We make tin toys and want a wind-up tin robot that walks, for adult collectors of 1950s toys.
It will sell through gift shops and by post, so it must work straight out of its carton.

1. Volume: 10,000 a year, as five colour editions of 2,000 from the same tooling.
2. Carton: at most 155 mm high, 90 mm wide and 55 mm deep, with the arms hanging. At most 125 g with its key.
3. Look: a boxy body, a round head with a face in relief, and bent arms with open hands. No screws in sight.
4. Walking: at least 200 mm and 15 seconds on a smooth table from one full wind, at no more than six steps a second. It should tread, not glide.
5. Drive rating: 2 N of lift at the working foot at mid-wind, before friction.
6. Key: loose, on a 2.5 mm square like our other toys, so that lost keys can be replaced. Forcing the key the wrong way by hand must not break the motor.
7. Arms: each turns all the way round, stays where it is put, and leaves the other alone.
8. Standing: it must not topple on a 10 degree slope, whatever the arms do.
9. Handling: people will pick it up by the legs and squeeze. Nothing may bend or loosen, and no edge may cut a finger.
10. Surroundings: a shelf in a dry room. No batteries.
11. Cost: a mid-priced collector's piece. Cost matters, but the look comes first. Bench work is acceptable where it is quick.

Our works has moulding, die casting, wire forming, turning, gear cutting, presses with a die shop, cold heading, plating, lacquering and assembly benches. Outside firms supply heat treatment, sintered parts, rubber, printed card and standard hardware.

# The design

**What the walk asks of the spring**

1. **One foot is lifted at a time, by a pin through its sole.** Swinging legs would need hip joints, openings in the body and a way to shift the weight. With soles starting 3.2 mm from the middle and the centre of mass about 67 mm up, the body would have to lean 2.7 degrees at every step. Wheels in the feet would glide. A pin lets the legs stay rigid, and the toy rests on the pin and the other sole.

2. **The load on a pin is 0.8 N.** The pins stand 14.5 mm from the middle, and the far sole's outer edge is 25.8 mm out on the other side. At the 125 g limit a pin carries 1.23 N × 25.8 / 40.3 = 0.79 N.

3. **Each pin is a flat strip on a crank, with a slot that slides on a fixed stud.** The crank's throw is 2.5 mm. The stud is 24 mm below the crankshaft and the tip 38.7 mm below the stud, so the tip sweeps 2 × 2.5 × 38.7 / 24 = 8 mm. It comes 1.2 mm out of the sole. While it touches, it pushes its side about 7 mm. Both sides do this once a crank turn, so the middle gains about 7 mm.

**The motor**

4. **The spring is a strip of 8 × 0.15 mm, about 1 m long, in a 20 mm barrel.** At 1,300 MPa it gives 1,300 × 8 × 0.15² / 6 = 39 N mm. I expect about 27 N mm at mid-wind and 15 at the end of the walk. The barrel holds the spring while the motor is built.

5. **A 54-tooth wheel drives a 10-tooth pinion on the crankshaft.** Of some 9.7 turns of wind, I expect 7.4 to carry the toy. Cranks driven directly would give 7.4 × 7 = 52 mm of walk. The 5.4 ratio gives 40 crank turns and about 280 mm. Lift at the crank is torque / 5.4 / 2.5 mm: 2.9 N fully wound, 2.0 N at mid-wind and 1.1 N at the end, against 0.8 N needed.

6. **An anchor governs the pace.** A second pair, 44 to 8 teeth, turns a six-point star at up to about 830 rpm, and the star rattles a weighted anchor. A fan is simpler but too weak here. At that speed a 10 mm vane moves at 0.9 m/s, where 200 mm² of blade gives about 0.001 N mm, and the star has up to 39 / 29.7 = 1.3 N mm.

7. **Module 0.4 is strong enough for the spring's own torque.** The first tooth force is 39 / 10.8 = 3.6 N, which puts roughly 3.6 / (0.6 × 0.4 × 0.3) = 50 MPa in the 0.6 mm wheel's teeth; DC01 yields at 140 or more. All shafts run greased in plain holes of two 0.5 mm steel plates. When the motor runs or is held, the crankshaft loads them most. A pin blocked at mid-stroke takes 2.9 N at 14.5 mm out, so the near plate, 7.25 mm out, carries 2.9 × 21.75 / 14.5 = 4.4 N, and at most 3.6 N more from the teeth. On 2 × 0.5 mm that is 8 MPa.

8. **A spring-steel ratchet sits on the arbor's square.** Its two tongues drop into windows of the left plate. At 0.3 mm thick they must also stop a key that is forced backwards: 300 N mm would put 300 / (2 × 4.8) = 31 N on each.

**A body that closes without heat**

9. **Torso: two drawn shells of 0.25 mm tinplate, front and rear.** A single cup would be 58 mm deep from a 45 × 37 mm opening and would need several draws. Each half is only 18.5 mm deep, and the two close round the finished motor.

10. **All joins between tinplate pieces are folded tabs or hems.** Solder and spot welds would burn the lacquer, and visible screws are ruled out. Six rear tabs pass under loops of the front shell and fold back over them.

11. **The chassis runs from the soles to the shoulders.** One U-shaped strip forms the hip and both inner leg plates. A bent channel closes each leg, rises into the torso and is tabbed to a motor plate at 57 mm. Without that upper tie, a squeeze on the feet would bend only the hip's fold, at 49.6 mm.

12. **Feet 41 mm long.** Their soles reach 20.8 mm behind the seam and 20.8 mm ahead of it. On a 10 degree slope the centre of mass moves 67 × tan 10° = 11.8 mm over them. Heels 4 mm shorter would do on both soles, but with a pin out and both arms back the toy would tip at about 8 degrees.

**Arms that hold a pose**

13. **One 1.5 mm wire carries both arms, and it cannot turn.** A straight wire could turn with one arm and drag the other. This one is cranked 3.6 mm forward inside the torso, where forks of the motor plates hold it.

14. **A coil spring presses each arm against a cap crimped on the wire.** Compressed from 7.9 to 5.2 mm, it gives about 6.5 N. At a friction of 0.15, the cap's rim and the spring's end hold 6.5 × 0.15 × (2.1 + 1.3) = 3.3 N mm. An arm of about 6 g with its centre 20 mm out needs 1.2.

**Making 10,000 a year**

- Shells, head, eyes, mouth, arm halves, feet and spring barrel: blanked, drawn and trimmed. The editions differ only in lacquer, so they share every die.
- Leg pieces, soles, motor plates and key: stamped and bent. The soles are tumbled before plating, which rounds their edges. All bearing holes of a plate are pierced at one station, which fixes the gear centres.
- Wheels, star, anchor, ratchet, cranks, walking pins and hands: stamped.
- Arbor, shafts, main wheel's hub, rivets, studs, ears and shoulder caps: cold headed, with the arbor's spring groove sawn afterwards.
- The two brass pinions: turned and hobbed, since their teeth are too long and fine to stamp.
- Mainspring: coiled soft, then hardened.
- Shoulder wire and shoulder springs: bent and coiled from spring wire.
- Bought: the two shoulder washers, 1.7 × 4 × 0.3 mm.

**Putting it together**

1. Stake wheel, barrel and hub; push in the spring, then add arbor and ratchet.
2. Stake the small wheels on their pinions, press in the shafts, and press the anchor on its pivot. Rivet the guide studs to the plates. Stand the train in the right plate, close the left plate over it, and grease.
3. Fit cranks and walking pins.
4. Tab the motor to the hip; add leg channels, feet and soles.
5. Close the shells round the motor and the shoulder wire.
6. Fit ears, eyes and mouth to the open head. Set it on the shells' neck tabs, fold these through its open top, and close the cap.
7. Hem the arm halves round the hands; add washers, springs, arms and caps.

There are no cables. There is no service either: folded tabs do not survive reopening.

**Check against the brief**

- Volume and editions: met, with one set of dies.
- Size: met, at 140 × 81 × 49 mm for a carton of 155 × 90 × 55 mm. The key, 46 × 35 × 4 mm, fits in front of the chest.
- Mass: about 106 g with the key, by the model's volumes; to be weighed.
- Post: to be tested by drops in the carton, whose packing isn't in the model yet.
- Look, no screws: met.
- Walk: about 280 mm and 19 seconds by calculation, treading on pins that come 1.2 mm out; to be tested.
- Pace: about five steps a second fully wound, by estimate; to be tested.
- Lift: not shown. The 2.0 N before friction rests on the 27 N mm I expect, with nothing to spare. The spring's torque at mid-wind has to be measured, and the strip made thicker if it falls short.
- Key: the 2.5 mm square is met. Wrong-way force is to be tested.
- Arms: full turn and independence met; holding met by calculation.
- Slope: met by calculation. On both soles it tips at arctan ((20.8 - 2.6 for the arms) / 67) = 15 degrees with both arms straight back. A pin that is out leans the toy back by arctan (1.2 / 21.8) = 3 degrees, which leaves 12, to be tested.
- Squeeze: to be tested.
- Edges: missed at the arm seam's round corners, which stay bare for up to 5 mm between the hems. Before release, they must be hemmed or rounded: a die that folds a hem round a corner without creases has to be worked out, and the model doesn't have it. All other edges are to be tested. The seam is hemmed behind the elbow too. At the wrist a hem would run 0.4 mm into the hand, so the hand's heel covers the edge there. The soles stand 0.3 mm proud and could cut as stamped, so they are tumbled.
- Dry shelf: to be tested; cut edges of the tinplate are bare.
- Cost: not costed; dies and bench time have to be priced.

Weak spots I accept: the left arm must be swung aside to reach the keyhole. There is no stop lever, so a thumb holds the pins during winding. 
One weak spot stays open: only the tight spring stops the key at full wind. With the pins held, 300 N mm would put 50 × 300 / 39 = 385 MPa in the main wheel's teeth, and DC01 yields at 280 at most. Before release, the spring's hook must give way to an outer end that slips in the barrel just above the full 39 N mm; the model doesn't have it. A stop between arbor and barrel would still load the teeth.

design.py (build123d, millimetres) builds the pieces and their assembly, and ends with product, the parts list, where each made piece names the folder of its shop programs. Its other words: bodies: what moves as one, the first standing still; joins: how the copies of a body hold; joints: a tree, each at 0 in the pose drawn; loops: pins that close a linkage; couples: gears, screws, belts and cables; followers: pushed along until they touch; springs: their two ends; order: each copy with the way it comes from, and how far; show: about six seconds of the product at work; along: threaded on before the wire is fixed; beside: lies by the product; pushed: stays until it is moved on; bends: pressed aside as the other moves; yearly: how many are made in a year; spec: the ratings, loads, sizes and flows of such a product; drives: what moves each axis; tools: tool points with their payload; balances: it walks, flies, swims or balances. Part 1 of 2:

FILE: design.py
"""Wind-up tin toy robot, a pin walker. It faces +y; its left is -x."""
from functools import cache
from math import acos, asin, atan2, cos, degrees, hypot, pi, radians, sin, sqrt, tan

from build123d import *


# ---------------------------------------------------------------- tinplate
TIN = 0.25  # shells, legs and feet: tinned DC01
FOLD_R = 0.15  # inside a folded tab or flange
TAB_PLAY = 0.4  # along each slot and notch that takes a tab
SLOT_W = 0.5  # the feet's slots for the ankle tabs

# ---------------------------------------------------------------- feet
LEG_X = 14.5  # each leg's and foot's middle
FOOT_W, FOOT_L, FOOT_TOP, FOOT_Y = 22, 41, 7.7, 0
FOOT_R, FOOT_DRAFT = 2.3, 2
FOOT_RIM = 2 * TIN  # the rim stands on the sole, and the sole on the folded tabs
SOLE_TAB_W, SOLE_TAB_Y, SOLE_TAB_L = 5, 11, 2.5
SOLE_STEP_Y, SOLE_STEP_ANGLE = 14.2, 25  # heel and toe are set down to the floor
SOLE_PROUD = 0.3  # its edge stands out all round the foot
SOLE_SLOT = (2, 13)
FOOT_WINDOW = (1.6, 12)  # steers the walking pin

# ---------------------------------------------------------------- legs
LEG_W, LEG_D, LEG_CHAMFER, LEG_R = 9, 24, 4.4, 0.5
LEG_IN = LEG_X - LEG_W / 2
LEG_TAB_Z, LEG_TAB_W, LEG_TAB_L = (14.5, 41.5), 3.6, 2
FLANGE_Z = ((8.6, 12), (17, 39), (44, 47.6))  # the inner plate's flanges, from and to
FLANGE_L, FLANGE_PLAY = 2.1, 0.1
ANKLE_TAB_W, ANKLE_TAB_L = 8, 1.8
HIP_TOP, HIP_R, HIP_LIP_W = 49.6, 0.25, 19
LIP_GAP = 0.3  # under the torso's floor
LEG_TOP, STAY_Z, STAY_R = 53.5, 57, 1  # each channel enters the torso, where two stays are tabbed to a motor plate

# ---------------------------------------------------------------- torso
TORSO_Z, TORSO_W, TORSO_H, TORSO_D = 51.5, 45, 58, 37
SIDE_D = 26  # the flat of each side
SHOULDER_CHAMFER = 7.2
FACE_W, FACE_H, FACE_CHAMFER = 30.6, 50.8, 3.5  # the flat of chest and back
TORSO_R = 2.2
SEAM_TAB_Z, SEAM_TAB_W, SEAM_TAB_L = (60.5, 84.5), 5, 4
LOOP_W, LOOP_SLIT, SEAM_PLAY = 2, (7.6, 0.6), 0.02
KEYHOLE_D = 7.5
NECK_TAB_Y, NECK_TAB_W, NECK_TAB_L, NECK_RELIEF, NECK_SLOT = 2.5, 6, 2.2, 0.5, (6.2, 0.6)  # one tab of each shell stands up into the head
FLOOR_PLAY, FLOOR_SLIT, SLIT_LEAD = 0.15, 0.7, 0.6  # round the legs, and for the motor plates' tabs

# ---------------------------------------------------------------- head (heights from the torso's top)
HEAD_Z = TORSO_Z + TORSO_H
HEAD_R, NECK_R, NECK_H = 14.6, 6, 1
CHIN_R, JAW_R, JAW_H = 9.2, 13.2, 4.7
COLLAR_R, COLLAR_H, COLLAR_CORNER, COLLAR_SLOPE = 16.5, 24.4, 0.6, 30  # a cone leads out to the brim
BRIM_H, CROWN_R, CROWN_H = 26.8, 14.2, 30.5
CAP_TABS, CAP_TAB_ARC, CAP_TAB_L = 4, 9, 1.3
NOSE_H, NOSE_L, NOSE_R, NOSE_OUT = 12.3, 5, 2.6, 0.8
EYE_H, EYE_ANGLE, EYE_D, EYE_WALL, EYE_OUT, EYE_TAB_W, EYE_TAB_X = 18.3, 49, 7.8, 2.5, 3.5, 3.4, 4.9
PUPIL_D, PUPIL_DEPTH = 2.6, 0.35
MOUTH_H, MOUTH_W, MOUTH_T, MOUTH_OUT, MOUTH_BOW, MOUTH_R = 8, 15.6, 3.6, 1.2, 24, 0.6
MOUTH_TAB_W, MOUTH_TAB_X = 2.2, 9.2
FACE_TAB_L, FACE_SLOT_W = 1.5, 0.75  # inside the head
EAR_H, EAR_L, EAR_D, EAR_BORE, EAR_RIM_D, EAR_RIM_T = 19, 6.2, 3.2, 2.3, 5, 0.5
EAR_NECK_D, EAR_HOLE, EAR_GRIP, EAR_FLARE, EAR_DRAFT = 2.8, 2.9, 0.36, (3.5, 0.25), 0.02

# ---------------------------------------------------------------- arms (forward and up from the shoulder rod)
SHOULDER_Z, ARM_X, ARM_HALF = 98, 33, 5
ROD_D, ROD_HOLE, ROD_LEAD = 1.5, 1.6, 0.2
ROD_MIDDLE, ROD_SLANT, ROD_ANGLE, ROD_BEND_R = 16, 3, 30, 8  # it is cranked forward inside the torso
ROD_SET = 2 * ROD_BEND_R * (1 - cos(radians(ROD_ANGLE))) + ROD_SLANT * sin(radians(ROD_ANGLE))
CAP_D, CAP_L, CAP_R, CAP_CROWN, CAP_BORE = 5, 2.3, 0.3, 0.8, 1.53
CRIMP_R, CRIMP_W, CRIMP_DEPTH = 1.2, 0.5, 0.3  # this groove takes the crimping punch
CAP_DISH, CAP_LAND = 0.2, 0.2  # it rubs on the arm with its rim
ROD_L = 2 * (ARM_X + ARM_HALF + CAP_L)
SPRING_D, SPRING_WIRE, SPRING_COILS, SPRING_FREE = 3, 0.4, 6, 7.9
SEAT_BORE, SEAT_D, SEAT_T = 1.7, 4, 0.3  # ISO 7089 M1.6, under each spring
SPRING_X = TORSO_W / 2 + SEAT_T
SPRING_L = ARM_X - ARM_HALF - SPRING_X
WRIST, FOREARM_ANGLE = (12.8, -33.6), -34  # the middle of the forearm's end wall
# Sections from the shoulder down: back edge, front edge, height over the seam, fullness (2 is an ellipse).
UPPER_ARM = [(-3.9, 8.3, 3.5, 8.1, 3.4, 3), (-5.1, 7.6, 4.7, 7.4, 4.9, 3), (-5.9, 5.4, 5.3, 5.2, 5.8, 3), (-5.8, 3.8, 5.2, 3.7, 5.5, 3.2),  # the roll
             (-5.5, 2.7, 5, 2.7, ARM_HALF, 3.6), (-6.2, -3, 5.1, -3, ARM_HALF, 3.6), (-7.8, -13.5, 5.2, -15, 5.3, 3.4),
             (-8.4, -16, 5.3, -17.6, 6, 3.2), (-9.4, -18.6, 5.4, -19.2, 7, 3), (-9.9, -21.6, 5.6, -20.4, 7.2, 3),  # the elbow
             (-9.2, -24.8, 5.9, -21.3, 6.7, 2.8), (-6.8, -27.2, 6.3, -22, 5.7, 2.8), (-4.4, -28.6, 6.9, -22.7, 5.1, 2.8)]
FOREARM = [(-7, 4.7, 4.9, 2.8), (-2.6, 4.4, 4.7, 2.8), (-0.8, 4, 3.9, 2.8), (0, 3.2, 2.7, 2.8)]  # from the wrist, half width, height, fullness
SEAM = [(-6.7, 10.5, 2.6), (6.6, 9.8, 2.6), (6.6, -20.4, 2), (17, -29.6, 1), (10.3, -39.5, 1), (-11.4, -25.9, 2.6), (-10.8, -18, 8)]  # corners and radii
HEMMED = (0, 1, 2, 4, 5, 6)  # the seam's edges that are folded over; the hand's heel covers the one at the wrist
HEM_W = 0.8
HAND_T, HAND_NECK, CUFF_L = 1.2, 3.6, 1.24
WRIST_PLAY = 0.04  # across and along the neck; paint and zinc fill it
HAND = [(6.5, 7.2, 3), (14.2, 7.8, 1), (14.4, 5.6, 1), (7.4, 1.2, 1.5), (7.6, -2.4, 1.8), (11, -2, 1.5),
        (13.2, 1, 0.7), (15, -0.4, 0.9), (12.6, -4.8, 4), (6.5, -6.4, 4)]  # along and across, from the wrist
TANG = (3, 5.2)

# ---------------------------------------------------------------- motor (forward and up from the arbor)
ARBOR_Y, ARBOR_Z = 6.5, 71
MODULE, BACKLASH, TIP_CUT = 0.4, 0.05, 0.05  # the pinions' tips are turned down, which leaves them a land of 0.12 and more
MAIN_TEETH, CRANK_TEETH, CRANK_SHIFT = 54, 10, 0.3
SECOND_TEETH, ESCAPE_TEETH, ESCAPE_SHIFT = 44, 8, 0.35
CRANK_WAY, ESCAPE_WAY, ANCHOR_WAY = 213, 108, 76  # the direction from each axis to the next
STAR_TEETH, STAR_POINT, STAR_ROOT, STAR_ROUND, STAR_T, ANCHOR_APART = 6, 5.2, 3.7, 0.3, 1, 7.8
PALLET_R, PALLET_AT, ANCHOR_T, WEIGHT_AT, WEIGHT_D = 0.7, (3.85, -3.95), 1.2, (7.9, 0.4), 8
ANCHOR_BAR, ANCHOR_R, ANCHOR_SWING = (-2.25, 2.4), 0.5, 10
PLATE_T, PLATE_IN, PLATE_R, BEARING_PLAY = 0.5, 7, 0.5, 0.1
PLATE_HALF, PLATE_TOP, PLATE_FOOT, PLATE_MARGIN, PLATE_CHAMFER = 15.2, 87, 10.5, 2.4, 8
HORN_Y, HORN_TOP = (0.8, 7), 101
STRAP_W, STRAP_TAB_W, STRAP_TAB_L, STRAP_Z, STRAP_Y = 4.4, 2.4, 1.8, 61.3, -3
HIP_TAB_Y, HIP_TAB_W, HIP_TAB_L = 8.8, 2.4, 3
FLOOR_TAB_Y, FLOOR_TAB_W, FLOOR_TAB_L, TOE_Y, TOE_H = 13.7, 2.2, 1.8, 16.5, 5  # the torso's floor is pinched between these tabs and toes
TAIL_W, TAIL_Z, TAIL_X, RELIEF = 5, 54, 11.2, 0.8
SQUARE, SQUARE_D, SQUARE_END = 2.5, 3.2, -21
CORE_D, CORE_FROM, CORE_LEAD, JOURNAL_D, THRUST_GAP = 4.6, -6.45, 0.3, 2.5, 0.02
GROOVE_FLOOR, GROOVE_W, GROOVE_OFF = 1.3, 0.5, 0.1  # from the axis: its floor, and the wall that pulls the spring
MAINSPRING_T, MAINSPRING_W, MAINSPRING_X = 0.15, 8, -2.25
MAINSPRING_TURNS = 27
MAINSPRING_STRAIN, EYE_GRIP = 0.0063, 0.1  # 1300 MPa in every coil when it is wound tight; the free eye starts this much inside the core's radius
CURL_R, HOOK_ARC, COIL_PLAY = 0.2, 15, 0.02
BARREL_R, BARREL_T, BARREL_L, BARREL_CORNER, BARREL_SLOT = 10, 0.4, 9.2, 1.2, 1.4
PEGS, PEG_CIRCLE, PEG_D, PEG_H, PEG_PLAY = 4, 6, 2, 0.35, 0.1  # half-sheared from the main wheel; they drive the barrel
MAIN_T, WHEEL_T, MAIN_X, SECOND_X, STAR_X, ANCHOR_X = 0.6, 0.5, 2.95, 4.3, 5.55, 5.4  # thicknesses, then left faces
MAIN_HOLES, SECOND_HOLES = (6.6, 4), (5, 5.3, 3.6)  # (count,) radius of their circle, diameter
HUB_D, HUB_SEAT, CRANK_SEAT, ESCAPE_SEAT = 5, 3.6, 3.2, 2.4
STAKE_T, STAKE_RIM, NOTCH_D = 0.3, 0.4, 0.6  # each wheel is keyed by three notches that the staked metal fills
CRANK_PINION_L, ESCAPE_PINION_L, ESCAPE_BORE = 2, 2.6, 1.65
RATCHET_T, RATCHET_WINDOWS, TONGUE_R, TONGUE_W, TONGUE_L, TONGUE_TIP, TONGUE_DIP = 0.3, 6, 4.8, 1.6, 5, 1.7, 15
TONGUE_BEND_R, TONGUE_FREE = 4 * RATCHET_T, 2.5  # degrees of preload: the shank lies on the plate whatever the end play
RATCHET_BODY, RATCHET_CORNER, WINDOW = (3.2, 8.4), 2.2, 2.2  # the round corners stay inside the barrel's rim
SHAFT_D, FINE_SHAFT_D, PIVOT_END, KNURL = 2, 1.5, 8.2, 0.05  # every knurl lies between the plates, and is drawn this much over its bore
CRANK_BODY_D, FINE_BODY_D, STOP_RISE, STOP_L, END_PLAY = 2.4, 2, 0.35, 0.6, 0.15
THROW, CRANK_T, CRANK_W, SHAFT_FLAT, CRANK_PLAY, CRANK_RIM = 2.5, 0.8, 4.6, 0.5, 0.04, 0.3  # the flat's distance from the axis
CRANK_PIN_D, CRANK_TAIL_D, CRANK_HEAD = 2, 1.4, (3.4, 0.6)
GUIDE_Z, GUIDE_D, GUIDE_COLLAR_D, GUIDE_END = 40, 2, 3.6, 16.6
PIN_T, PIN_W, PIN_EYE_D, PIN_TIP_W, PIN_TIP_Y, PIN_OUT = 0.8, 5, 7, 3, 1, 1.2

# ---------------------------------------------------------------- key
KEY_T, KEY_R, KEY_PLAY, KEY_STEM, KEY_WING_L, KEY_WING_D, KEY_WING_X, KEY_EYE_D = 0.6, 0.3, 0.1, 33, 10, 14, 9.5, 5
KEY_AT = (-17, 39)


def ray(radius, angle):
    return Vector(radius * cos(radians(angle)), radius * sin(radians(angle)))


def in_motor(y, z):
    """A place in the robot, as the motor plates see it."""
    return (y - ARBOR_Y, z - ARBOR_Z)


MESH_IN = BEARING_PLAY / 2  # the axes stand closer by what the tooth force pushes them apart in their bearings
CRANK_AT = ray(MODULE * (MAIN_TEETH + CRANK_TEETH) / 2 - MESH_IN, CRANK_WAY)
ESCAPE_AT = CRANK_AT + ray(MODULE * (SECOND_TEETH + ESCAPE_TEETH) / 2 - MESH_IN, ESCAPE_WAY)
ANCHOR_AT = ESCAPE_AT + ray(ANCHOR_APART, ANCHOR_WAY)
GUIDE_AT = Vector(CRANK_AT.X, GUIDE_Z - ARBOR_Z)
GUIDE_DROP = CRANK_AT.Y - GUIDE_AT.Y
PIN_L = ARBOR_Z + CRANK_AT.Y - THROW + PIN_OUT
PIN_FACE = LEG_X - PIN_T / 2 - END_PLAY / 2  # the shoulders that the walking pin runs against
CRANK_FROM = PIN_FACE - STAKE_T - CRANK_T
SHOULDER_X = PLATE_IN - END_PLAY  # where each shaft bears on the plates
CORE_TO = MAIN_X - BARREL_T - STAKE_T - THRUST_GAP
UP = (Align.CENTER, Align.CENTER, Align.MIN)


# ================================================================ shared features
def outline(corners):
    """A face from corners (x, y) or (x, y, radius)."""
    with BuildSketch() as sketch:
        Polygon(*[c[:2] for c in corners], align=None)
        for x, y, radius in [c for c in corners if len(c) == 3 and c[2]]:
            fillet(sketch.vertices().sort_by_distance((x, y, 0))[0], radius)
    face = sketch.face()
    return face if face.normal_at().Z > 0 else -face


def band(path, thick, start=(0, 0), heading=0):
    """The edge view of sheet along its middle line. The path holds lengths, and bends (angle, inside radius)."""
    at, rails = Vector(*start), ([], [])
    for step in path:
        for rail, side in zip(rails, (90, -90)):
            first = at + ray(thick / 2, heading + side)
            if isinstance(step, tuple):
                centre = at + ray(step[1] + thick / 2, heading + (90 if step[0] > 0 else -90))
                rail.append(Edge.make_three_point_arc(*[centre + (first - centre).rotate(Axis.Z, step[0] * f) for f in (0, 0.5, 1)]))
            else:
                rail.append(Edge.make_line(first, first + ray(step, heading)))
        at = (rails[0][-1] @ 1 + rails[1][-1] @ 1) / 2
        heading += step[0] if isinstance(step, tuple) else 0
    ends = [Edge.make_line(rails[0][k] @ -k, rails[1][k] @ -k) for k in (0, -1)]
    face = Face(Wire([*rails[0], *rails[1], *ends]))
    return (face if face.normal_at().Z > 0 else -face), at


def straightened(path, thick=TIN):
    """A tab's path before its last bend is folded at assembly."""
    *before, lead, (angle, radius), tail = path
    return (*before, lead + radians(abs(angle)) * (radius + thick / 2) + tail)


def tab(root, along, toward, width, path, thick=TIN, tip=0.0, folded=True):
    """A strip that leaves its root along one direction; positive bends go toward the other. Its tip has round corners."""
    face, end = band(path if folded else straightened(path, thick), thick)
    with BuildPart() as strip:
        extrude(face, width / 2, both=True)
        if tip:
            fillet([strip.edges().sort_by_distance(end + Vector(0, 0, s * width / 2))[0] for s in (-1, 1)], tip)
    return strip.part.moved(Plane(root, along, Vector(along).cross(Vector(toward))).location)


def swell(points, radius):
    """A pressed form: the faceted core through the points, rounded all over by the radius."""
    with BuildPart() as form:
        ConvexPolyhedron(points)
        offset(amount=radius, kind=Kind.ARC)
    return form.part


def turned(corners):
    """A solid of revolution about Z from corners (radius, height) or (radius, height, rounding)."""
    with BuildPart() as body:
        revolve(Plane.XZ * outline(corners), Axis.Z)
    return body.part


def inside(corners, wall):
    """The corners of a revolved form that runs from the axis to the axis, a wall further in."""
    out = []
    for before, (r, z, *rounding), after in zip([None, *corners], corners, [*corners[1:], None]):
        if before is None or after is None:
            out.append((0, z + (wall if before is None else -wall)))
            continue
        a, b = Vector(r - before[0], z - before[1]).normalized(), Vector(after[0] - r, after[1] - z).normalized()
        at = Vector(r, z) + (a + b).rotate(Axis.Z, 90) * (wall / (1 + a.dot(b)))
        out.append((at.X, at.Y, *[size - wall if a.cross(b).Z > 0 else size + wall for size in rounding]))
    return out


# ================================================================ torso (origin: the middle of its underside)
def seam_places():
    """Each seam tab's plane: x along the seam, y toward the chest, z out of the skin."""
    places = []
    for s in (-1, 1):
        spots = [((s * TORSO_W / 2, 0, z - TORSO_Z), (s, 0, 0)) for z in SEAM_TAB_Z]
        spots.append(((s * (TORSO_W - SHOULDER_CHAMFER) / 2, 0, TORSO_H - SHOULDER_CHAMFER / 2), (s, 0, 1)))
        places += [Plane(at, Vector(0, 1, 0).cross(Vector(out)), out) for at, out in spots]
    return places


@cache
def torso_form(wall, side):
    """The torso's skin, a wall further in, with the swellings that the front (1) or rear (-1) shell has at the seam."""
    lean = TORSO_R * tan(radians(22.5))
    x, z, facet = TORSO_W / 2 - TORSO_R, TORSO_H - TORSO_R, TORSO_R * 0.3
    rim = [(x, TORSO_R), (x, TORSO_H - SHOULDER_CHAMFER - lean), (TORSO_W / 2 - SHOULDER_CHAMFER - lean, z)]
    x, z = FACE_W / 2 - facet, FACE_H - facet
    face = [(x, TORSO_R), (x, z - FACE_CHAMFER), (x - FACE_CHAMFER, z)]
    rows = ((rim, SIDE_D / 2 - facet), (face, TORSO_D / 2 - TORSO_R))
    rise = (2 * (TIN + SEAM_PLAY) if side > 0 else TIN + SEAM_PLAY) - wall
    top = SEAM_TAB_W / 2 + 0.3 - wall / 2
    end = LOOP_W + 1.5 * TIN - wall if side > 0 else -1 + wall / 2
    with BuildPart() as form:
        add(swell([(i * x, j * y, z) for row, y in rows for x, z in row for i in (-1, 1) for j in (-1, 1)], TORSO_R - wall))
        for place in seam_places():
            ramp = (rise + wall + 0.5) * 1.5
            pad = [(i * (top + run), y, z) for i in (-1, 1) for run, z in ((0, rise), (ramp, -wall - 0.5))
                   for y in (-side * SIDE_D / 3, end + (run if side < 0 else 0) * side)]
            with Locations(place):
                ConvexPolyhedron(pad, align=None)
    return form.part


def neck_tab(side, folded):
    """It stands up from the shell's top, passes the head's floor, and is folded back over it through the open cup."""
    return tab((0, side * (NECK_TAB_Y + TIN + 0.1), TORSO_H - TIN / 2), (0, -side, 0), (0, 0, 1), NECK_TAB_W,
               (0.1, (90, TIN / 2), 0.01, (90, TIN / 2), NECK_TAB_L), tip=1.2, folded=folded)


def torso_half(side, folded):
    with BuildPart() as shell:
        add(torso_form(0, side))
        add(torso_form(TIN, side), mode=Mode.SUBTRACT)
        split(bisect_by=Plane.XZ, keep=Keep.BOTTOM if side > 0 else Keep.TOP)
        with Locations((0, 0, SHOULDER_Z - TORSO_Z)):
            Cylinder(SEAT_BORE / 2, 2 * TORSO_W, rotation=(0, 90, 0), mode=Mode.SUBTRACT)
        with Locations((0, 0, TORSO_H)):
            Box(NECK_TAB_W + 2 * NECK_RELIEF, 2 * (NECK_TAB_Y + TIN + 0.1), 2, mode=Mode.SUBTRACT)
        add(neck_tab(side, folded))
        extrude(floor_opening(), 1, both=True, mode=Mode.SUBTRACT)
    return shell.part


def floor_opening():
    """It hugs both legs. Four slits with flared mouths pass the motor plates' tabs, which are then folded under the floor."""
    x, y, mid, slit = LEG_X + LEG_W / 2 + FLOOR_PLAY, LEG_D / 2 + FLOOR_PLAY, PLATE_IN + PLATE_T / 2, FLOOR_SLIT / 2
    end = FLOOR_TAB_Y + (FLOOR_TAB_W + TAB_PLAY) / 2
    quarter = [(x, y - LEG_CHAMFER, 0.5), (x - LEG_CHAMFER, y, 0.5), (mid + slit, y, SLIT_LEAD), (mid + slit, end, 0.2), (mid - slit, end, 0.2), (mid - slit, y, SLIT_LEAD)]
    half = quarter + [(-u, v, r) for u, v, r in quarter[::-1]]
    return outline(half + [(-u, -v, r) for u, v, r in half])


def make_front_shell(folded=True):
    with BuildPart() as shell:
        add(torso_half(1, folded))
        for place in seam_places():  # a slit opens each loop
            with Locations(place), Locations((0, LOOP_W - SEAM_PLAY, 0)):
                Box(*LOOP_SLIT, 2, align=(Align.CENTER, Align.MIN, Align.CENTER), mode=Mode.SUBTRACT)
        with Locations((0, ARBOR_Y, ARBOR_Z - TORSO_Z)):
            Cylinder(KEYHOLE_D / 2, 2 * TORSO_W, rotation=(0, 90, 0), mode=Mode.SUBTRACT)
    return shell.part


def make_rear_shell(folded=True):
    with BuildPart() as shell:
        add(torso_half(-1, folded))
        for place in seam_places():  # each tab passes under a loop and is folded back over it
            add(tab(place.origin + place.z_dir * (SEAM_PLAY + TIN / 2), place.y_dir, place.z_dir, SEAM_TAB_W,
                    (LOOP_W, (180, TIN / 2 + SEAM_PLAY), SEAM_TAB_L), tip=2, folded=folded))
    return shell.part


# ================================================================ head (origin: under the neck)
HEAD = [(0, 0), (NECK_R, 0, 0.5), (NECK_R + 0.6, NECK_H, 0.3), (CHIN_R, NECK_H, 1.5), (JAW_R - 0.5, JAW_H, 0.8), (HEAD_R, JAW_H, 1.4),
        (HEAD_R, COLLAR_H - (COLLAR_R - HEAD_R) * tan(radians(COLLAR_SLOPE)), 1.1), (COLLAR_R, COLLAR_H, COLLAR_CORNER), (COLLAR_R, CROWN_H + 2), (0, CROWN_H + 2)]
CAP = [(0, COLLAR_H - 5), (COLLAR_R + TIN, COLLAR_H - 5), (COLLAR_R + TIN, BRIM_H, 0.7), (CROWN_R + 0.1, BRIM_H, 0.5), (CROWN_R, CROWN_H, 1.3), (0, CROWN_H)]
COLLAR_TOP = BRIM_H - 0.6  # where the cup's rim meets the round of the brim
MOUTH_SEAT = sqrt(HEAD_R**2 - (MOUTH_W / 2 - MOUTH_R) ** 2)


def on_face(angle, height, radius=HEAD_R):
    """A plane on the head: x level, y up, z outward, at an angle from straight ahead."""
    return Plane(ray(radius, 90 + angle) + Vector(0, 0, height), ray(1, 180 + angle), ray(1, 90 + angle))


EYES = [on_face(s * EYE_ANGLE, EYE_H) for s in (1, -1)]
EARS = [on_face(s * 90, EAR_H) for s in (1, -1)]
MOUTH = on_face(0, MOUTH_H, MOUTH_SEAT)
FACE_SLOTS = [(on_face(angle + s * degrees(asin(x / (HEAD_R - TIN / 2))), height), width + FACE_SLOT_W) for s in (-1, 1) for angle, height, x, width in
              ((EYE_ANGLE, EYE_H, EYE_TAB_X, EYE_TAB_W), (-EYE_ANGLE, EYE_H, EYE_TAB_X, EYE_TAB_W), (0, MOUTH_H, MOUTH_TAB_X, MOUTH_TAB_W))]


def neck_slots():
    with BuildSketch() as slots, GridLocations(0, 2 * NECK_TAB_Y, 1, 2):
        RectangleRounded(*NECK_SLOT, 0.15)
    return slots.sketch


def make_head_cup(embossed=True):
    """The nose is undercut to the draw: it is embossed on a horn afterwards, while the cup is open and bare."""
    with BuildPart() as cup:
        add(turned(HEAD))
        if embossed:
            add(nose(0))
            add(nose(TIN), mode=Mode.SUBTRACT)
        add(turned(inside(HEAD, TIN)), mode=Mode.SUBTRACT)
        split(bisect_by=Plane.XY.offset(COLLAR_TOP), keep=Keep.BOTTOM)
        extrude(neck_slots(), 1, both=True, mode=Mode.SUBTRACT)
        for place, length in FACE_SLOTS:
            with BuildSketch(place):
                SlotOverall(length, FACE_SLOT_W, rotation=90)
            extrude(amount=1, both=True, mode=Mode.SUBTRACT)
        with Locations((0, 0, EAR_H)):
            Cylinder(EAR_HOLE / 2, 3 * HEAD_R, rotation=(0, 90, 0), mode=Mode.SUBTRACT)
    return cup.part


def nose(wall):
    with BuildPart() as form:
        with Locations(Location((0, HEAD_R + NOSE_OUT - NOSE_R, NOSE_H), (12, 0, 0))):
            add(turned([(0, -NOSE_R + wall), (NOSE_R - wall, -NOSE_R + wall, NOSE_R - wall - 0.1), (NOSE_R - wall, 0.2), (NOSE_R - wall - 0.2, NOSE_L + 1), (0, NOSE_L + 1)]))
    return form.part


def make_head_cap(folded=True):
    fold = 90 - COLLAR_SLOPE
    path = (0.02, (fold, COLLAR_CORNER), CAP_TAB_L)
    skirt = COLLAR_H + COLLAR_CORNER * tan(radians(fold / 2))
    with BuildPart() as cap:
        add(turned(CAP))
        add(turned(inside(CAP, TIN)), mode=Mode.SUBTRACT)
        split(bisect_by=Plane.XY.offset(skirt - 0.5))
        with PolarLocations(0, CAP_TABS, 45 - CAP_TAB_ARC / 2):  # tabs folded under the cup's collar
            add(sector(band((0.5,), TIN, (COLLAR_R + TIN / 2, skirt), -90)[0]), mode=Mode.SUBTRACT)
            add(sector(band(mirrored(path if folded else straightened(path)), TIN, (COLLAR_R + TIN / 2, skirt + 0.02), -90)[0]))
    return cap.part


def mirrored(path):
    return tuple((-step[0], step[1]) if isinstance(step, tuple) else step for step in path)


def sector(face):
    with BuildPart() as body:
        revolve(Plane.XZ * face, Axis.Z, CAP_TAB_ARC)
    return body.part


def face_tab(start, x, seat):
    """The path of an eye's or the mouth's tab: outward from its rim, down through the slot at x, and along the head's inside."""
    lean = degrees(asin(x / HEAD_R))
    bend = FOLD_R + TIN / 2
    depth = seat - sqrt((HEAD_R - TIN - TIN / 2 - 0.08) ** 2 - x**2) + TIN / 2
    fold = 90 - lean - 5
    return (x - start - bend, (-90, FOLD_R), depth - bend - bend * tan(radians(fold / 2)), (fold, FOLD_R), FACE_TAB_L)


EYE = [(0, -TIN - 0.01), (EYE_D / 2, -TIN - 0.01), (EYE_D / 2, EYE_WALL, 1.3), (PUPIL_D / 2, EYE_OUT, 0.9),
       (PUPIL_D / 5, EYE_OUT - PUPIL_DEPTH, 0.9), (0, EYE_OUT - PUPIL_DEPTH)]


def make_eye(folded=True):
    start = sqrt((EYE_D / 2 - TIN) ** 2 - (EYE_TAB_W / 2) ** 2)
    with BuildPart() as eye:
        add(turned(EYE))
        for s in (-1, 1):
            add(tab((s * start, 0, TIN / 2), (s, 0, 0), (0, 0, 1), EYE_TAB_W, face_tab(start, EYE_TAB_X, HEAD_R), tip=1, folded=folded))
        add(turned(inside(EYE, TIN)), mode=Mode.SUBTRACT)
        Cylinder(EYE_D / 2, 1, align=(Align.CENTER, Align.CENTER, Align.MAX), mode=Mode.SUBTRACT)
    return eye.part


@cache
def mouth_form(wall):
    front = HEAD_R + MOUTH_OUT - MOUTH_SEAT
    with BuildPart() as form:
        with Locations((0, 0, -1)):
            Box(MOUTH_W - 2 * wall, MOUTH_T - 2 * wall, front + 2, align=UP)
        with Locations((0, 0, front - MOUTH_BOW)):
            Cylinder(MOUTH_BOW - wall, 2 * MOUTH_T, rotation=(90, 0, 0), mode=Mode.INTERSECT)
        fillet([e for e in form.edges() if e.center().Z > -0.9], MOUTH_R - wall)
    return form.part


def make_mouth(folded=True):
    start = MOUTH_W / 2 - TIN
    with BuildPart() as mouth:
        add(mouth_form(0))
        add(mouth_form(TIN), mode=Mode.SUBTRACT)
        split(bisect_by=Plane.XY)
        with Locations((0, 0, -MOUTH_SEAT)):  # its rim follows the face
            Cylinder(HEAD_R, 2 * MOUTH_T, rotation=(90, 0, 0), mode=Mode.SUBTRACT)
        for s in (-1, 1):
            add(tab((s * start, 0, TIN / 2), (s, 0, 0), (0, 0, 1), MOUTH_TAB_W, face_tab(start, MOUTH_TAB_X, MOUTH_SEAT), tip=0.8, folded=folded))
    return mouth.part


def ear_profile(flared=True):
    bore, neck, (flare_d, flare_t) = EAR_BORE / 2, EAR_NECK_D / 2, EAR_FLARE
    tail = EAR_GRIP + flare_t * ((flare_d / 2) ** 2 - bore**2) / (neck**2 - bore**2)
    end = [(neck, -EAR_GRIP), (flare_d / 2, -EAR_GRIP), (flare_d / 2, -EAR_GRIP - flare_t), (bore, -EAR_GRIP - flare_t)] if flared else [(neck, -tail), (bore, -tail)]
    return [(bore, EAR_L, 0.5), (EAR_RIM_D / 2, EAR_L, 0.24), (EAR_RIM_D / 2, EAR_L - EAR_RIM_T, 0.24), (EAR_D / 2, EAR_L - EAR_RIM_T - 0.1, 0.5), (EAR_D / 2 - EAR_DRAFT, 0), (neck, 0), *end]


def make_ear(flared=True):
    with BuildPart() as ear:
        revolve(Plane.XZ * outline(ear_profile(flared)), Axis.Z)
    return ear.part


# ================================================================ arms (origin: the shoulder rod, in the seam's plane)
AT_WRIST = Location((*WRIST, 0), FOREARM_ANGLE)
JAW = (AT_WRIST * Pos(11, 1)).position  # the middle of the hand's opening


def even(rows, count):
    """Rows at even steps, on curves that pass through the given ones and never overshoot them."""
    steps = [hypot(*(v - u for u, v in zip(a, b))) for a, b in zip(rows, rows[1:])]
    rates = [[(v - u) / h for u, v in zip(a, b)] for a, b, h in zip(rows, rows[1:], steps)]
    slopes = [rates[0], *([2 * p * q / (p + q) if p * q > 0 else 0 for p, q in zip(a, b)] for a, b in zip(rates, rates[1:])), rates[-1]]
    out = []
    for i in range(count):
        s, k = i * sum(steps) / (count - 1), 0
        while k < len(steps) - 1 and s > steps[k]:
            s, k = s - steps[k], k + 1
        t, h = s / steps[k], steps[k]
        out.append([(1 + 2 * t) * (1 - t) ** 2 * a + t * (1 - t) ** 2 * h * p + t * t * (3 - 2 * t) * b + t * t * (t - 1) * h * q
                    for a, b, p, q in zip(rows[k], rows[k + 1], slopes[k], slopes[k + 1])])
    return out


def arch(back, front, height, fullness):
    """One section of an arm half, drafted, and closed below the seam."""
    middle, half, draft = (back + front) / 2, (front - back) / 2, 0.03
    quarter = [(1 + draft / 4, -1), (1, 0)]
    for angle in (18, 36, 52, 70):
        reach = (cos(radians(angle)) ** fullness + sin(radians(angle)) ** fullness) ** (-1 / fullness)
        across, up = reach * cos(radians(angle)), reach * sin(radians(angle))
        quarter.append((across * (1 - draft * up), up * height))
    points = [middle + half * u + Vector(0, 0, z) for u, z in [*quarter, (0, height), *[(-u, z) for u, z in quarter[::-1]]]]
    spots = [-5.5, -4.9, -4, -3, -2.1, -1.1, 0, 1.1, 2.1, 3, 4, 4.9, 5.5]
    return Wire([Edge.make_spline(points, parameters=spots), Edge.make_line(points[-1], points[0])])


@cache
def arm_form(wall):
    """The form of an arm half, a wall further in: one loft from the shoulder's roll to the wrist, and the cuff."""
    at_wrist = lambda x, y: tuple((AT_WRIST * Pos(x, y)).position)[:2]
    rows = even(UPPER_ARM + [(*at_wrist(x, -half), *at_wrist(x, half), *rest) for x, half, *rest in FOREARM], 56)
    rows = [(Vector(*r[:2]), Vector(*r[2:4]), *r[4:]) for r in rows]
    sections = []
    for k, (back, front, height, fullness) in enumerate(rows):
        before, after = rows[max(k - 1, 0)], rows[min(k + 1, len(rows) - 1)]
        across = (front - back).normalized()
        along = across.rotate(Axis.Z, -90)
        runs = [(after[i] - before[i]).dot(along) for i in (0, 1)]
        rises = [(after[i] - before[i]).dot(across) for i in (0, 1)]
        end = wall * ((k == 0) - (k == len(rows) - 1))
        inset = lambda rise, run, way: wall * hypot(1, rise / run) + way * end * rise / run
        sections.append(arch(back + across * inset(rises[0], runs[0], 1) + along * end, front - across * inset(rises[1], runs[1], -1) + along * end,
                             height - inset(after[2] - before[2], sum(runs) / 2, -1), fullness))
    with BuildPart() as form:
        add(Solid.make_loft(sections))
        with Locations(AT_WRIST):
            add(cuff(TIN - wall))
    return form.part


def cuff(grow):
    """The sleeve that grips the hand's neck."""
    with BuildPart() as sleeve:
        with Locations((1, 0, 0)):
            Box(2 * CUFF_L + 2, HAND_NECK + WRIST_PLAY + 2 * grow, HAND_T + 2 * grow)
        fillet(sleeve.edges().filter_by(Axis.X), 0.1 + grow)
    return sleeve.part


@cache
def arm_half():
    seam = outline(SEAM)
    with BuildPart() as half:
        extrude(seam, TIN)
        add(arm_form(0))
        add(arm_form(TIN), mode=Mode.SUBTRACT)
        extrude(seam, 2 * ARM_HALF, mode=Mode.INTERSECT)
        Cylinder(ROD_HOLE / 2, 4 * ARM_HALF, mode=Mode.SUBTRACT)
    return half.part


def make_plain_arm_half():
    with BuildPart() as half:
        add(arm_half())
    return half.part


def arm_hems(folded):
    straights, hems = outline(SEAM).edges().filter_by(GeomType.LINE), []
    for k in HEMMED:
        a, b = Vector(*SEAM[k][:2]), Vector(*SEAM[(k + 1) % len(SEAM)][:2])
        edge = straights.sort_by_distance((a + b) / 2)[0]
        out = (b - a).normalized().rotate(Axis.Z, 90)
        hems.append(tab(edge.center() - out * 0.1 - Vector(0, 0, TIN / 2), out, (0, 0, 1), edge.length - 0.6, (0.1, (180, TIN / 2), HEM_W), tip=0.6, folded=folded))
    return hems


def make_hemmed_arm_half(folded=True):
    with BuildPart() as half:
        mirror(arm_half(), Plane.XY)
        add(arm_hems(folded))
    return half.part


def make_hand():
    """Origin: the wrist, x along the forearm. The tang's head lies behind the forearm's end wall."""
    neck, head, front, back = HAND_NECK / 2, TANG[1] / 2, CUFF_L + WRIST_PLAY / 2, -TIN - WRIST_PLAY / 2
    tang = [(front, -neck - 3.4, 0.5), (front, -neck), (back, -neck), (back, -head, 0.3), (back - TANG[0], -head, 0.6)]
    with BuildPart() as hand:
        extrude(outline([*HAND, *tang, *[(x, -y, *r) for x, y, *r in tang[::-1]]]), HAND_T / 2, both=True)
    return hand.part


def make_shoulder_rod():
    """Plain hard-drawn wire along x. Its crank lies in the horns of the motor plates, so that the caps stand still and brake the arms."""
    knee = ROD_MIDDLE / 2 + ROD_BEND_R * tan(radians(ROD_ANGLE / 2))
    half = [(knee, ROD_SET), (knee + ROD_SET / tan(radians(ROD_ANGLE)), 0), (ROD_L / 2, 0)]
    with BuildPart() as rod:
        with BuildLine():
            FilletPolyline(*[(-x, y) for x, y in half[::-1]], *half, radius=ROD_BEND_R)
        with BuildSketch(Plane.YZ.offset(-ROD_L / 2)):
            Circle(ROD_D / 2)
        sweep()
        chamfer([rod.edges().sort_by(Axis.X)[k] for k in (0, -1)], ROD_LEAD)
    return rod.part


def make_shoulder_washer():
    with BuildPart() as washer:
        Cylinder(SEAT_D / 2, SEAT_T, align=UP)
        Cylinder(SEAT_BORE / 2, SEAT_T, align=UP, mode=Mode.SUBTRACT)
    return washer.part


def make_shoulder_spring():
    with BuildPart() as spring:
        Cylinder(SPRING_D / 2, SPRING_L, align=UP)
        Cylinder(SPRING_D / 2 - SPRING_WIRE, SPRING_L, align=UP, mode=Mode.SUBTRACT)
    return spring.part


CAP_RING = [(CAP_BORE / 2, CAP_DISH), (CAP_D / 2 - CAP_R - CAP_LAND, 0), (CAP_D / 2, 0, CAP_R), (CAP_D / 2, CAP_L, CAP_CROWN),
            (CRIMP_R + CRIMP_W / 2, CAP_L), (CRIMP_R, CAP_L - CRIMP_DEPTH), (CRIMP_R - CRIMP_W / 2, CAP_L), (CAP_BORE / 2, CAP_L)]


def make_shoulder_cap():
    """It slips on flush with the wire's end. A slotted anvil goes under it, with the arm pushed in on its spring, and a ring punch crimps it on the wire."""
    with BuildPart() as cap:
        revolve(Plane.XZ * outline(CAP_RING), Axis.Z)
    return cap.part


# ================================================================ legs and feet
ANKLE_TAB = (TIN, (90, FOLD_R), ANKLE_TAB_L)  # through the foot's top and outward under it


def make_leg_channel(folded=True):
    """Origin: the leg's middle, on the foot's top; the open side looks toward -x."""
    x, y, edge = (LEG_W - TIN) / 2, (LEG_D - TIN) / 2, TIN - LEG_W / 2
    cut = (LEG_R + TIN / 2) * tan(radians(22.5))
    side = (x - LEG_CHAMFER - edge - cut, (45, LEG_R), LEG_CHAMFER * sqrt(2) - 2 * cut, (45, LEG_R))
    plate, low, high = PLATE_IN + PLATE_T - LEG_X, HIP_TOP + TAB_PLAY - FOOT_TOP, STAY_Z + LEG_TAB_W / 2 + STAY_R - FOOT_TOP
    with BuildPart() as channel:
        extrude(band((*side, 2 * (y - LEG_CHAMFER - cut), *side[::-1]), TIN, (edge, -y))[0], LEG_TOP - FOOT_TOP)
        for s in (-1, 1):  # each stay butts on the motor plate, and its tab is folded behind it
            with BuildSketch(Plane.XZ.offset(-s * y)):
                add(outline([(plate, low, STAY_R), (edge + 3, low), (edge + 3, high, STAY_R), (plate, high, STAY_R / 2)]))
            extrude(amount=TIN / 2, both=True)
            add(tab((plate, s * y, STAY_Z - FOOT_TOP), (-1, 0, 0), (0, -s, 0), LEG_TAB_W, (PLATE_T - FOLD_R, (90, FOLD_R), LEG_TAB_L), tip=1.2, folded=folded))
        for z in LEG_TAB_Z:
            for s in (-1, 1):
                add(tab((edge, s * y, z - FOOT_TOP), (-1, 0, 0), (0, -s, 0), LEG_TAB_W, (TIN - FOLD_R, (90, FOLD_R), LEG_TAB_L), tip=1.6, folded=folded))
        add(tab((x, 0, 0), (0, 0, -1), (1, 0, 0), ANKLE_TAB_W, (TIN - FOLD_R, *ANKLE_TAB[1:]), tip=1.2, folded=folded))
    return channel.part


def make_leg_frame(folded=True):
    """The hip and both inner leg plates. Origin: the middle of the hip's top."""
    x, half = LEG_IN + TIN / 2, LEG_D / 2 + FLANGE_PLAY - FOLD_R
    drop = HIP_TOP - FOOT_TOP
    leg = (drop - TIN - HIP_R, (-90, HIP_R))
    with BuildPart() as frame:
        extrude(Plane.XZ * band((*leg, 2 * (LEG_IN - HIP_R), *leg[::-1]), TIN, (-x, -drop), 90)[0], half, both=True)
        for i in (-1, 1):
            for j in (-1, 1):
                for low, high in FLANGE_Z:
                    add(tab((i * x, j * (half - 0.1), (low + high) / 2 - HIP_TOP), (0, j, 0), (i, 0, 0), high - low, (0.1, (90, FOLD_R), FLANGE_L), tip=1.5))
                with Locations(*[(i * x, j * half, z - HIP_TOP) for z in LEG_TAB_Z]):  # notches for the channel's tabs
                    Box(1, 2 * (half - LEG_D / 2 + TIN + FOLD_R), LEG_TAB_W + TAB_PLAY, mode=Mode.SUBTRACT)
            add(tab((i * x, 0, -drop), (0, 0, -1), (-i, 0, 0), ANKLE_TAB_W, (TIN - FOLD_R, *ANKLE_TAB[1:]), tip=1.2, folded=folded))
            add(tab((0, i * (half - 0.1), -TIN / 2), (0, i, 0), (0, 0, 1), HIP_LIP_W, (0.1, (90, FOLD_R), TORSO_Z - HIP_TOP - FOLD_R - LIP_GAP), tip=1.3))
        with BuildSketch(), GridLocations(2 * PLATE_IN + PLATE_T, 2 * HIP_TAB_Y, 2, 2):
            RectangleRounded(PLATE_T + 0.2, HIP_TAB_W + TAB_PLAY, 0.15)
        extrude(amount=-1, mode=Mode.SUBTRACT)
    return frame.part


@cache
def foot_form(wall):
    """Origin: the middle of the rim."""
    top, below = FOOT_TOP - FOOT_RIM - FOOT_R, -2 * FOOT_R
    lean = tan(radians(FOOT_DRAFT))
    return swell([(i * (FOOT_W / 2 - FOOT_R - z * lean), j * (FOOT_L / 2 - FOOT_R - z * lean), z)
                  for z in (top, below) for i in (-1, 1) for j in (-1, 1)], FOOT_R - wall)


FOOT_SLOTS = [((s * (LEG_W - TIN) / 2, -FOOT_Y), (SLOT_W, ANKLE_TAB_W + TAB_PLAY)) for s in (-1, 1)] + [((0, PIN_TIP_Y - FOOT_Y), FOOT_WINDOW)]

def make_foot(folded=True):
    with BuildPart() as foot:
        add(foot_form(0))
        add(foot_form(TIN), mode=Mode.SUBTRACT)
        split(bisect_by=Plane.XY)
        with BuildSketch(Plane.XY.offset(FOOT_TOP - FOOT_RIM)):
            for at, size in FOOT_SLOTS:
                with Locations(at):
                    RectangleRounded(*size, 0.15)
        extrude(amount=-1, mode=Mode.SUBTRACT)
        for i in (-1, 1):
            down = Vector(i * sin(radians(FOOT_DRAFT)), 0, -cos(radians(FOOT_DRAFT)))
            for j in (-1, 1):  # folded under the sole
                root = Vector(i * ((FOOT_W / 2 - FOOT_R) + (FOOT_R - TIN / 2) / cos(radians(FOOT_DRAFT))), j * SOLE_TAB_Y, 0) - down * 0.2
                add(tab(root, down, down.cross(Vector(0, -i, 0)), SOLE_TAB_W, (0.2 + TIN - FOLD_R - 0.01, (90 + FOOT_DRAFT, FOLD_R), SOLE_TAB_L), tip=1.8, folded=folded))
    return foot.part


def make_sole():
    """Origin: the middle of its underside, which lies on the foot's tabs."""
    angle, bend = radians(SOLE_STEP_ANGLE), 2 * FOLD_R + TIN
    slope = (TIN - bend * (1 - cos(angle))) / sin(angle)
    width, length = FOOT_W + 2 * SOLE_PROUD, FOOT_L + 2 * SOLE_PROUD
    end = (length / 2 - SOLE_STEP_Y, (SOLE_STEP_ANGLE, FOLD_R), slope, (-SOLE_STEP_ANGLE, FOLD_R))
    with BuildPart() as sole:
        extrude(Plane.YZ * band((*end, 2 * SOLE_STEP_Y, *end[::-1]), TIN, (-length / 2 - bend * sin(angle) - slope * cos(angle), -TIN / 2))[0], FOOT_W, both=True)
        with BuildSketch():
            RectangleRounded(width, length, FOOT_R + SOLE_PROUD)
            with GridLocations(width, 2 * SOLE_TAB_Y, 2, 2):
                RectangleRounded(2 * (SOLE_PROUD + TIN + FOLD_R), SOLE_TAB_W + TAB_PLAY, 0.15, mode=Mode.SUBTRACT)
            with Locations((0, PIN_TIP_Y - FOOT_Y)):
                SlotOverall(SOLE_SLOT[1], SOLE_SLOT[0], rotation=90, mode=Mode.SUBTRACT)
        extrude(amount=1, both=True, mode=Mode.INTERSECT)
    return sole.part


# ================================================================ motor (z along the shafts, 0 midway between the plates)
STRAP_OUT = PLATE_R + PLATE_T / 2
STRAPS = [(in_motor(-PLATE_HALF, STRAP_Z), 180), (in_motor(PLATE_HALF, STRAP_Z), 0), (in_motor(STRAP_Y, PLATE_TOP), 90)]


def motor_plate(side, margin, arbor_d, folded):
    """What both plates share: bearings, tabs through the hip and the torso's floor, a horn for the shoulder rod, and a tail that carries the guide down into the leg."""
    mid, half, top, ledge = side * (PLATE_IN + PLATE_T / 2), PLATE_HALF + margin, PLATE_TOP + margin, TORSO_Z + TIN
    back, front = HORN_Y
    lower = [(PLATE_FOOT, HIP_TOP, 0.3), (PLATE_FOOT, ledge, 0.3), (TOE_Y, ledge, 0.3), (half, ledge + TOE_H, 1)]
    fork = [(front, SHOULDER_Z - ROD_HOLE / 2, 0.8), (ROD_SET - ROD_HOLE / 2, SHOULDER_Z - ROD_HOLE / 2, 0.7),
            (ROD_SET - ROD_HOLE / 2, SHOULDER_Z + ROD_HOLE / 2, 0.7), (front, SHOULDER_Z + ROD_HOLE / 2, 0.8)]
    corners = [*lower, (half, ARBOR_Z + PLATE_CHAMFER / 2, 3), (front, top, 3), *fork, (front, HORN_TOP, 1), (back, HORN_TOP, 2), (back, top, 0.5),
               (PLATE_CHAMFER - half, top, 3), (-half, top - PLATE_CHAMFER, 3), *[(-y, z, r) for y, z, r in lower[::-1]]]
    root = Vector(GUIDE_AT.X, TAIL_Z - ARBOR_Z, mid)
    with BuildPart() as plate:
        with BuildSketch(Plane.XY.offset(mid)):
            add(outline([(*in_motor(y, z), r) for y, z, r in corners]))
            with Locations((root.X, root.Y + PLATE_T)):
                RectangleRounded(TAIL_W + 2 * RELIEF, 8, 0.3, align=(Align.CENTER, Align.MAX), mode=Mode.SUBTRACT)
            for at, shaft in (((0, 0), arbor_d), (CRANK_AT, SHAFT_D), (ESCAPE_AT, FINE_SHAFT_D), (ANCHOR_AT, FINE_SHAFT_D)):
                with Locations(at):
                    Circle((shaft + BEARING_PLAY) / 2, mode=Mode.SUBTRACT)
            with Locations(in_motor(0, STAY_Z)), GridLocations(LEG_D - TIN, 0, 2, 1):  # for the leg's stays
                RectangleRounded(PLATE_T + 0.1, LEG_TAB_W + TAB_PLAY, 0.15, mode=Mode.SUBTRACT)
        extrude(amount=PLATE_T / 2, both=True)
        add(tab(root + Vector(0, PLATE_T), (0, -1, 0), (0, 0, side), TAIL_W,
                (PLATE_T, (90, PLATE_R), TAIL_X - PLATE_IN - 2 * STRAP_OUT, (-90, PLATE_R), TAIL_Z - 2 * STRAP_OUT - GUIDE_Z + TAIL_W / 2), PLATE_T, tip=2))
        with Locations(GUIDE_AT):
            Cylinder(GUIDE_D / 2 + 0.03, 4 * TAIL_X, mode=Mode.SUBTRACT)
        for s in (-1, 1):
            add(tab((*in_motor(s * HIP_TAB_Y, HIP_TOP), mid), (0, -1, 0), (0, 0, -side), HIP_TAB_W, (0.01, (90, TIN), HIP_TAB_L), PLATE_T, tip=1, folded=folded))
            add(tab((*in_motor(s * FLOOR_TAB_Y, ledge), mid), (0, -1, 0), (0, 0, -side), FLOOR_TAB_W, (0.01, (90, TIN), FLOOR_TAB_L), PLATE_T, tip=0.9, folded=folded))
    return plate.part


def make_left_motor_plate(folded=True):
    with BuildPart() as plate:
        add(motor_plate(-1, PLATE_MARGIN, SQUARE_D, folded))
        with BuildSketch(Plane.XY.offset(-PLATE_IN)):
            for at, way in STRAPS:
                with Locations(Vector(*at) + ray(STRAP_OUT, way)):
                    RectangleRounded(PLATE_T + 0.15, STRAP_TAB_W + 0.15, 0.1, rotation=way)
            with PolarLocations(0, RATCHET_WINDOWS), Locations((TONGUE_R, 0)):
                RectangleRounded(WINDOW, WINDOW, 0.25)
        extrude(amount=-PLATE_T, mode=Mode.SUBTRACT)
    return plate.part


def make_right_motor_plate(folded=True):
    """Three straps space the left plate; their tabs are folded over it."""
    with BuildPart() as plate:
        add(motor_plate(1, 0, JOURNAL_D, folded))
        for at, way in STRAPS:
            out = ray(1, way)
            add(tab(Vector(*at, PLATE_IN + PLATE_T / 2) - out * 0.1, out, (0, 0, -1), STRAP_W, (0.1, (90, PLATE_R), 2 * PLATE_IN - PLATE_R), PLATE_T, tip=0.3))
            add(tab(Vector(*at, -PLATE_IN) + out * STRAP_OUT, (0, 0, -1), -out, STRAP_TAB_W, (PLATE_T - TIN + 0.01, (90, TIN), STRAP_TAB_L), PLATE_T, tip=1, folded=folded))
    return plate.part


def gear(teeth, shift, cut=0):
    """Involute teeth of 20 degrees, one of them on +x."""
    pitch = MODULE * teeth / 2
    base, tip, root = pitch * cos(radians(20)), pitch + MODULE * (1 + shift) - cut, pitch - MODULE * (1.25 - shift)
    start = max(base, root)

    def half(r):
        involute = lambda a: tan(a) - a
        thick = MODULE * (pi / 2 + 2 * shift * tan(radians(20))) - BACKLASH
        return degrees(thick / (2 * pitch) + involute(radians(20)) - involute(acos(min(base / r, 1))))

    edges = []
    for k in range(teeth):
        mid, after = 360 * k / teeth, 360 * (k + 1) / teeth
        for s in (-1, 1):
            edges.append(Edge.make_three_point_arc(*[ray(r, mid + s * half(r)) for r in (start, (start + tip) / 2, tip)]))
            if root < start:
                edges.append(Edge.make_line(ray(root, mid + s * half(start)), ray(start, mid + s * half(start))))
        edges.append(Edge.make_line(ray(tip, mid - half(tip)), ray(tip, mid + half(tip))))
        edges.append(Edge.make_line(ray(root, mid + half(start)), ray(root, after - half(start))))
    face = Face(Wire.combine(edges)[0])
    return face if face.normal_at().Z > 0 else -face


def seat(diameter):
    """A wheel's hole, with the notches that key it."""
    with BuildSketch() as hole:
        Circle(diameter / 2)
        with PolarLocations(diameter / 2 - 0.1, 3):
            Circle(NOTCH_D / 2)
    return hole.face()


def staked_length(diameter, bore, grip):
    """How long a spigot is made, so that it fills the wheel's hole and forms the head."""
    hollow = pi * bore**2 / 4
    return ((seat(diameter).area - hollow) * grip + (pi * (diameter / 2 + STAKE_RIM) ** 2 - hollow) * STAKE_T) / (pi * diameter**2 / 4 - hollow)


def spigot(diameter, bore, grip, staked):
    """From z = 0 upward: through a wheel of that grip, and staked over it."""
    with BuildPart() as end:
        if staked:
            extrude(seat(diameter), grip)
            with Locations((0, 0, grip)):
                Cylinder(diameter / 2 + STAKE_RIM, STAKE_T, align=UP)
        else:
            Cylinder(diameter / 2, staked_length(diameter, bore, grip), align=UP)
    return end.part


def make_main_wheel():
    with BuildPart() as wheel:
        with BuildSketch():
            add(gear(MAIN_TEETH, -CRANK_SHIFT))
            add(seat(HUB_SEAT), mode=Mode.SUBTRACT)
            with PolarLocations(MAIN_HOLES[0], PEGS, 180 / PEGS):
                Circle(MAIN_HOLES[1] / 2, mode=Mode.SUBTRACT)
        extrude(amount=MAIN_T)
        with Locations((0, 0, -PEG_H)), PolarLocations(PEG_CIRCLE, PEGS):
            Cylinder(PEG_D / 2, PEG_H, align=UP)
        with Locations((0, 0, MAIN_T - PEG_H)), PolarLocations(PEG_CIRCLE, PEGS):
            Cylinder(PEG_D / 2, PEG_H, align=UP, mode=Mode.SUBTRACT)
    return wheel.part


BARREL = [(0, -BARREL_L - 2), (BARREL_R, -BARREL_L - 2), (BARREL_R, 0, BARREL_CORNER), (0, 0)]
BARREL_NOTCH = (BARREL_SLOT, 2 * (BARREL_L - BARREL_CORNER + 0.1), 0.3)  # about the rim


def barrel_holes():
    with BuildSketch() as holes:
        add(seat(HUB_SEAT))
        with PolarLocations(PEG_CIRCLE, PEGS):
            Circle((PEG_D + PEG_PLAY) / 2)
    return holes.sketch


def make_spring_barrel():
    """Origin: the face of its floor that lies on the main wheel. The mainspring is hooked round the edge of a notch in its wall."""
    with BuildPart() as barrel:
        add(turned(BARREL))
        add(turned(inside(BARREL, BARREL_T)), mode=Mode.SUBTRACT)
        split(bisect_by=Plane.XY.offset(-BARREL_L))
        extrude(barrel_holes(), 1, both=True, mode=Mode.SUBTRACT)
        with BuildSketch(Plane.YZ), Locations((BARREL_SLOT / 2, -BARREL_L)):
            RectangleRounded(*BARREL_NOTCH)
        extrude(amount=2 * BARREL_R, mode=Mode.SUBTRACT)
    return barrel.part


HUB_L = PLATE_IN - THRUST_GAP - MAIN_X - MAIN_T
HUB_BORE = JOURNAL_D + BEARING_PLAY


def make_main_wheel_hub(staked=True):
    """Origin: its shoulder; the spigot points up."""
    with BuildPart() as hub:
        Cylinder(HUB_D / 2, HUB_L, align=(Align.CENTER, Align.CENTER, Align.MAX))
        chamfer(hub.edges().sort_by(Axis.Z)[0], 0.3)
        add(spigot(HUB_SEAT, HUB_BORE, MAIN_T + BARREL_T, staked))
        Cylinder(HUB_BORE / 2, 4 * HUB_L, mode=Mode.SUBTRACT)
    return hub.part


def pinion(teeth, shift, length, seat_d, bore, grip, staked):
    """Origin: the end of the teeth, where the wheel seats."""
    with BuildPart() as part:
        extrude(gear(teeth, shift, TIP_CUT), -length)
        add(spigot(seat_d, bore, grip, staked))
        Cylinder(bore / 2, 4 * length, mode=Mode.SUBTRACT)
    return part.part


def make_crank_pinion(staked=True):
    with BuildPart() as part:
        add(pinion(CRANK_TEETH, CRANK_SHIFT, CRANK_PINION_L, CRANK_SEAT, CRANK_BODY_D, WHEEL_T, staked))
    return part.part


def make_escape_pinion(staked=True):
    with BuildPart() as part:
        add(pinion(ESCAPE_TEETH, ESCAPE_SHIFT, ESCAPE_PINION_L, ESCAPE_SEAT, ESCAPE_BORE, STAR_T, staked))
    return part.part


def make_second_wheel():
    count, radius, diameter = SECOND_HOLES
    with BuildPart() as wheel:
        with BuildSketch():
            add(gear(SECOND_TEETH, -ESCAPE_SHIFT))
            add(seat(CRANK_SEAT), mode=Mode.SUBTRACT)
            with PolarLocations(radius, count):
                Circle(diameter / 2, mode=Mode.SUBTRACT)
        extrude(amount=WHEEL_T)
    return wheel.part


def make_star_wheel():
    corners = [(*tuple(ray(STAR_ROOT if k % 2 else STAR_POINT, 180 * k / STAR_TEETH))[:2], STAR_ROUND) for k in range(2 * STAR_TEETH)]
    with BuildPart() as wheel:
        with BuildSketch():
            add(outline(corners))
            add(seat(ESCAPE_SEAT), mode=Mode.SUBTRACT)
        extrude(amount=STAR_T)
    return wheel.part


def make_anchor():
    """Two pallets span one and a half teeth of the star wheel, which lies toward -y; two weights set the pace.
    The flanks meet the pallets at 45 degrees at most, so that they don't wedge even when dry; both are greased."""
    pallet, (bar_from, bar_to) = Vector(*PALLET_AT), ANCHOR_BAR
    rise = bar_from - pallet.Y  # each horn leans out at 45 degrees
    with BuildPart() as anchor:
        with BuildSketch() as blank:
            SlotCenterPoint(pallet + Vector(rise, rise), pallet, 2 * PALLET_R)
            with Locations(WEIGHT_AT):
                Circle(WEIGHT_D / 2)
            with Locations((0, bar_from)):
                Rectangle(pallet.X + rise, bar_to - bar_from, align=Align.MIN)
            mirror(about=Plane.YZ)
            fillet([v for v in blank.vertices() if v.Y > pallet.Y + 2 * PALLET_R], ANCHOR_R)
            Circle(FINE_BODY_D / 2, mode=Mode.SUBTRACT)
        extrude(amount=ANCHOR_T)
    return anchor.part


def shaft_profile(pivot, end, body, middle):
    """A wire with a thinner pivot at each end. Its body bears on the left plate; middle gives the corners from there to the right pivot."""
    r = pivot / 2
    return [(0, -end), (r - 0.2, -end), (r, 0.3 - end), (r, -SHOULDER_X), (body / 2, -SHOULDER_X), *middle, (r, end - 0.3), (r - 0.2, end), (0, end)]


def stop_and_knurl(pivot, body, start, length):
    """A collar for a pressed wheel to stop on, the knurl under that wheel, and the shoulder that bears on the right plate."""
    r, knurl = body / 2, (body + KNURL) / 2
    return [(r, start - STOP_L), (r + STOP_RISE, start - STOP_L), (r + STOP_RISE, start), (knurl, start), (knurl, start + length - 0.2), (r, start + length),
            (r, SHOULDER_X), (pivot / 2, SHOULDER_X)]


def d_section(grow=0):
    """The crankshaft's end, with its flat toward +x."""
    with BuildSketch() as end:
        Circle(SHAFT_D / 2 + grow)
        with Locations((SHAFT_FLAT + grow, 0)):
            Rectangle(SHAFT_D, 2 * SHAFT_D, align=(Align.MIN, Align.CENTER), mode=Mode.SUBTRACT)
    return end.face()


SHAFT_END = CRANK_FROM + CRANK_T + STAKE_T * d_section(CRANK_RIM).area / d_section().area + 0.05  # as headed
CRANK_KNURL, ESCAPE_KNURL = (SECOND_X - CRANK_PINION_L, CRANK_PINION_L + WHEEL_T), (STAR_X - ESCAPE_PINION_L, ESCAPE_PINION_L + STAR_T - 0.3)  # start, length
ESCAPE_KNURL_R = (ESCAPE_BORE + KNURL) / 2
CRANKSHAFT = shaft_profile(SHAFT_D, SHAFT_END, CRANK_BODY_D, stop_and_knurl(SHAFT_D, CRANK_BODY_D, *CRANK_KNURL))
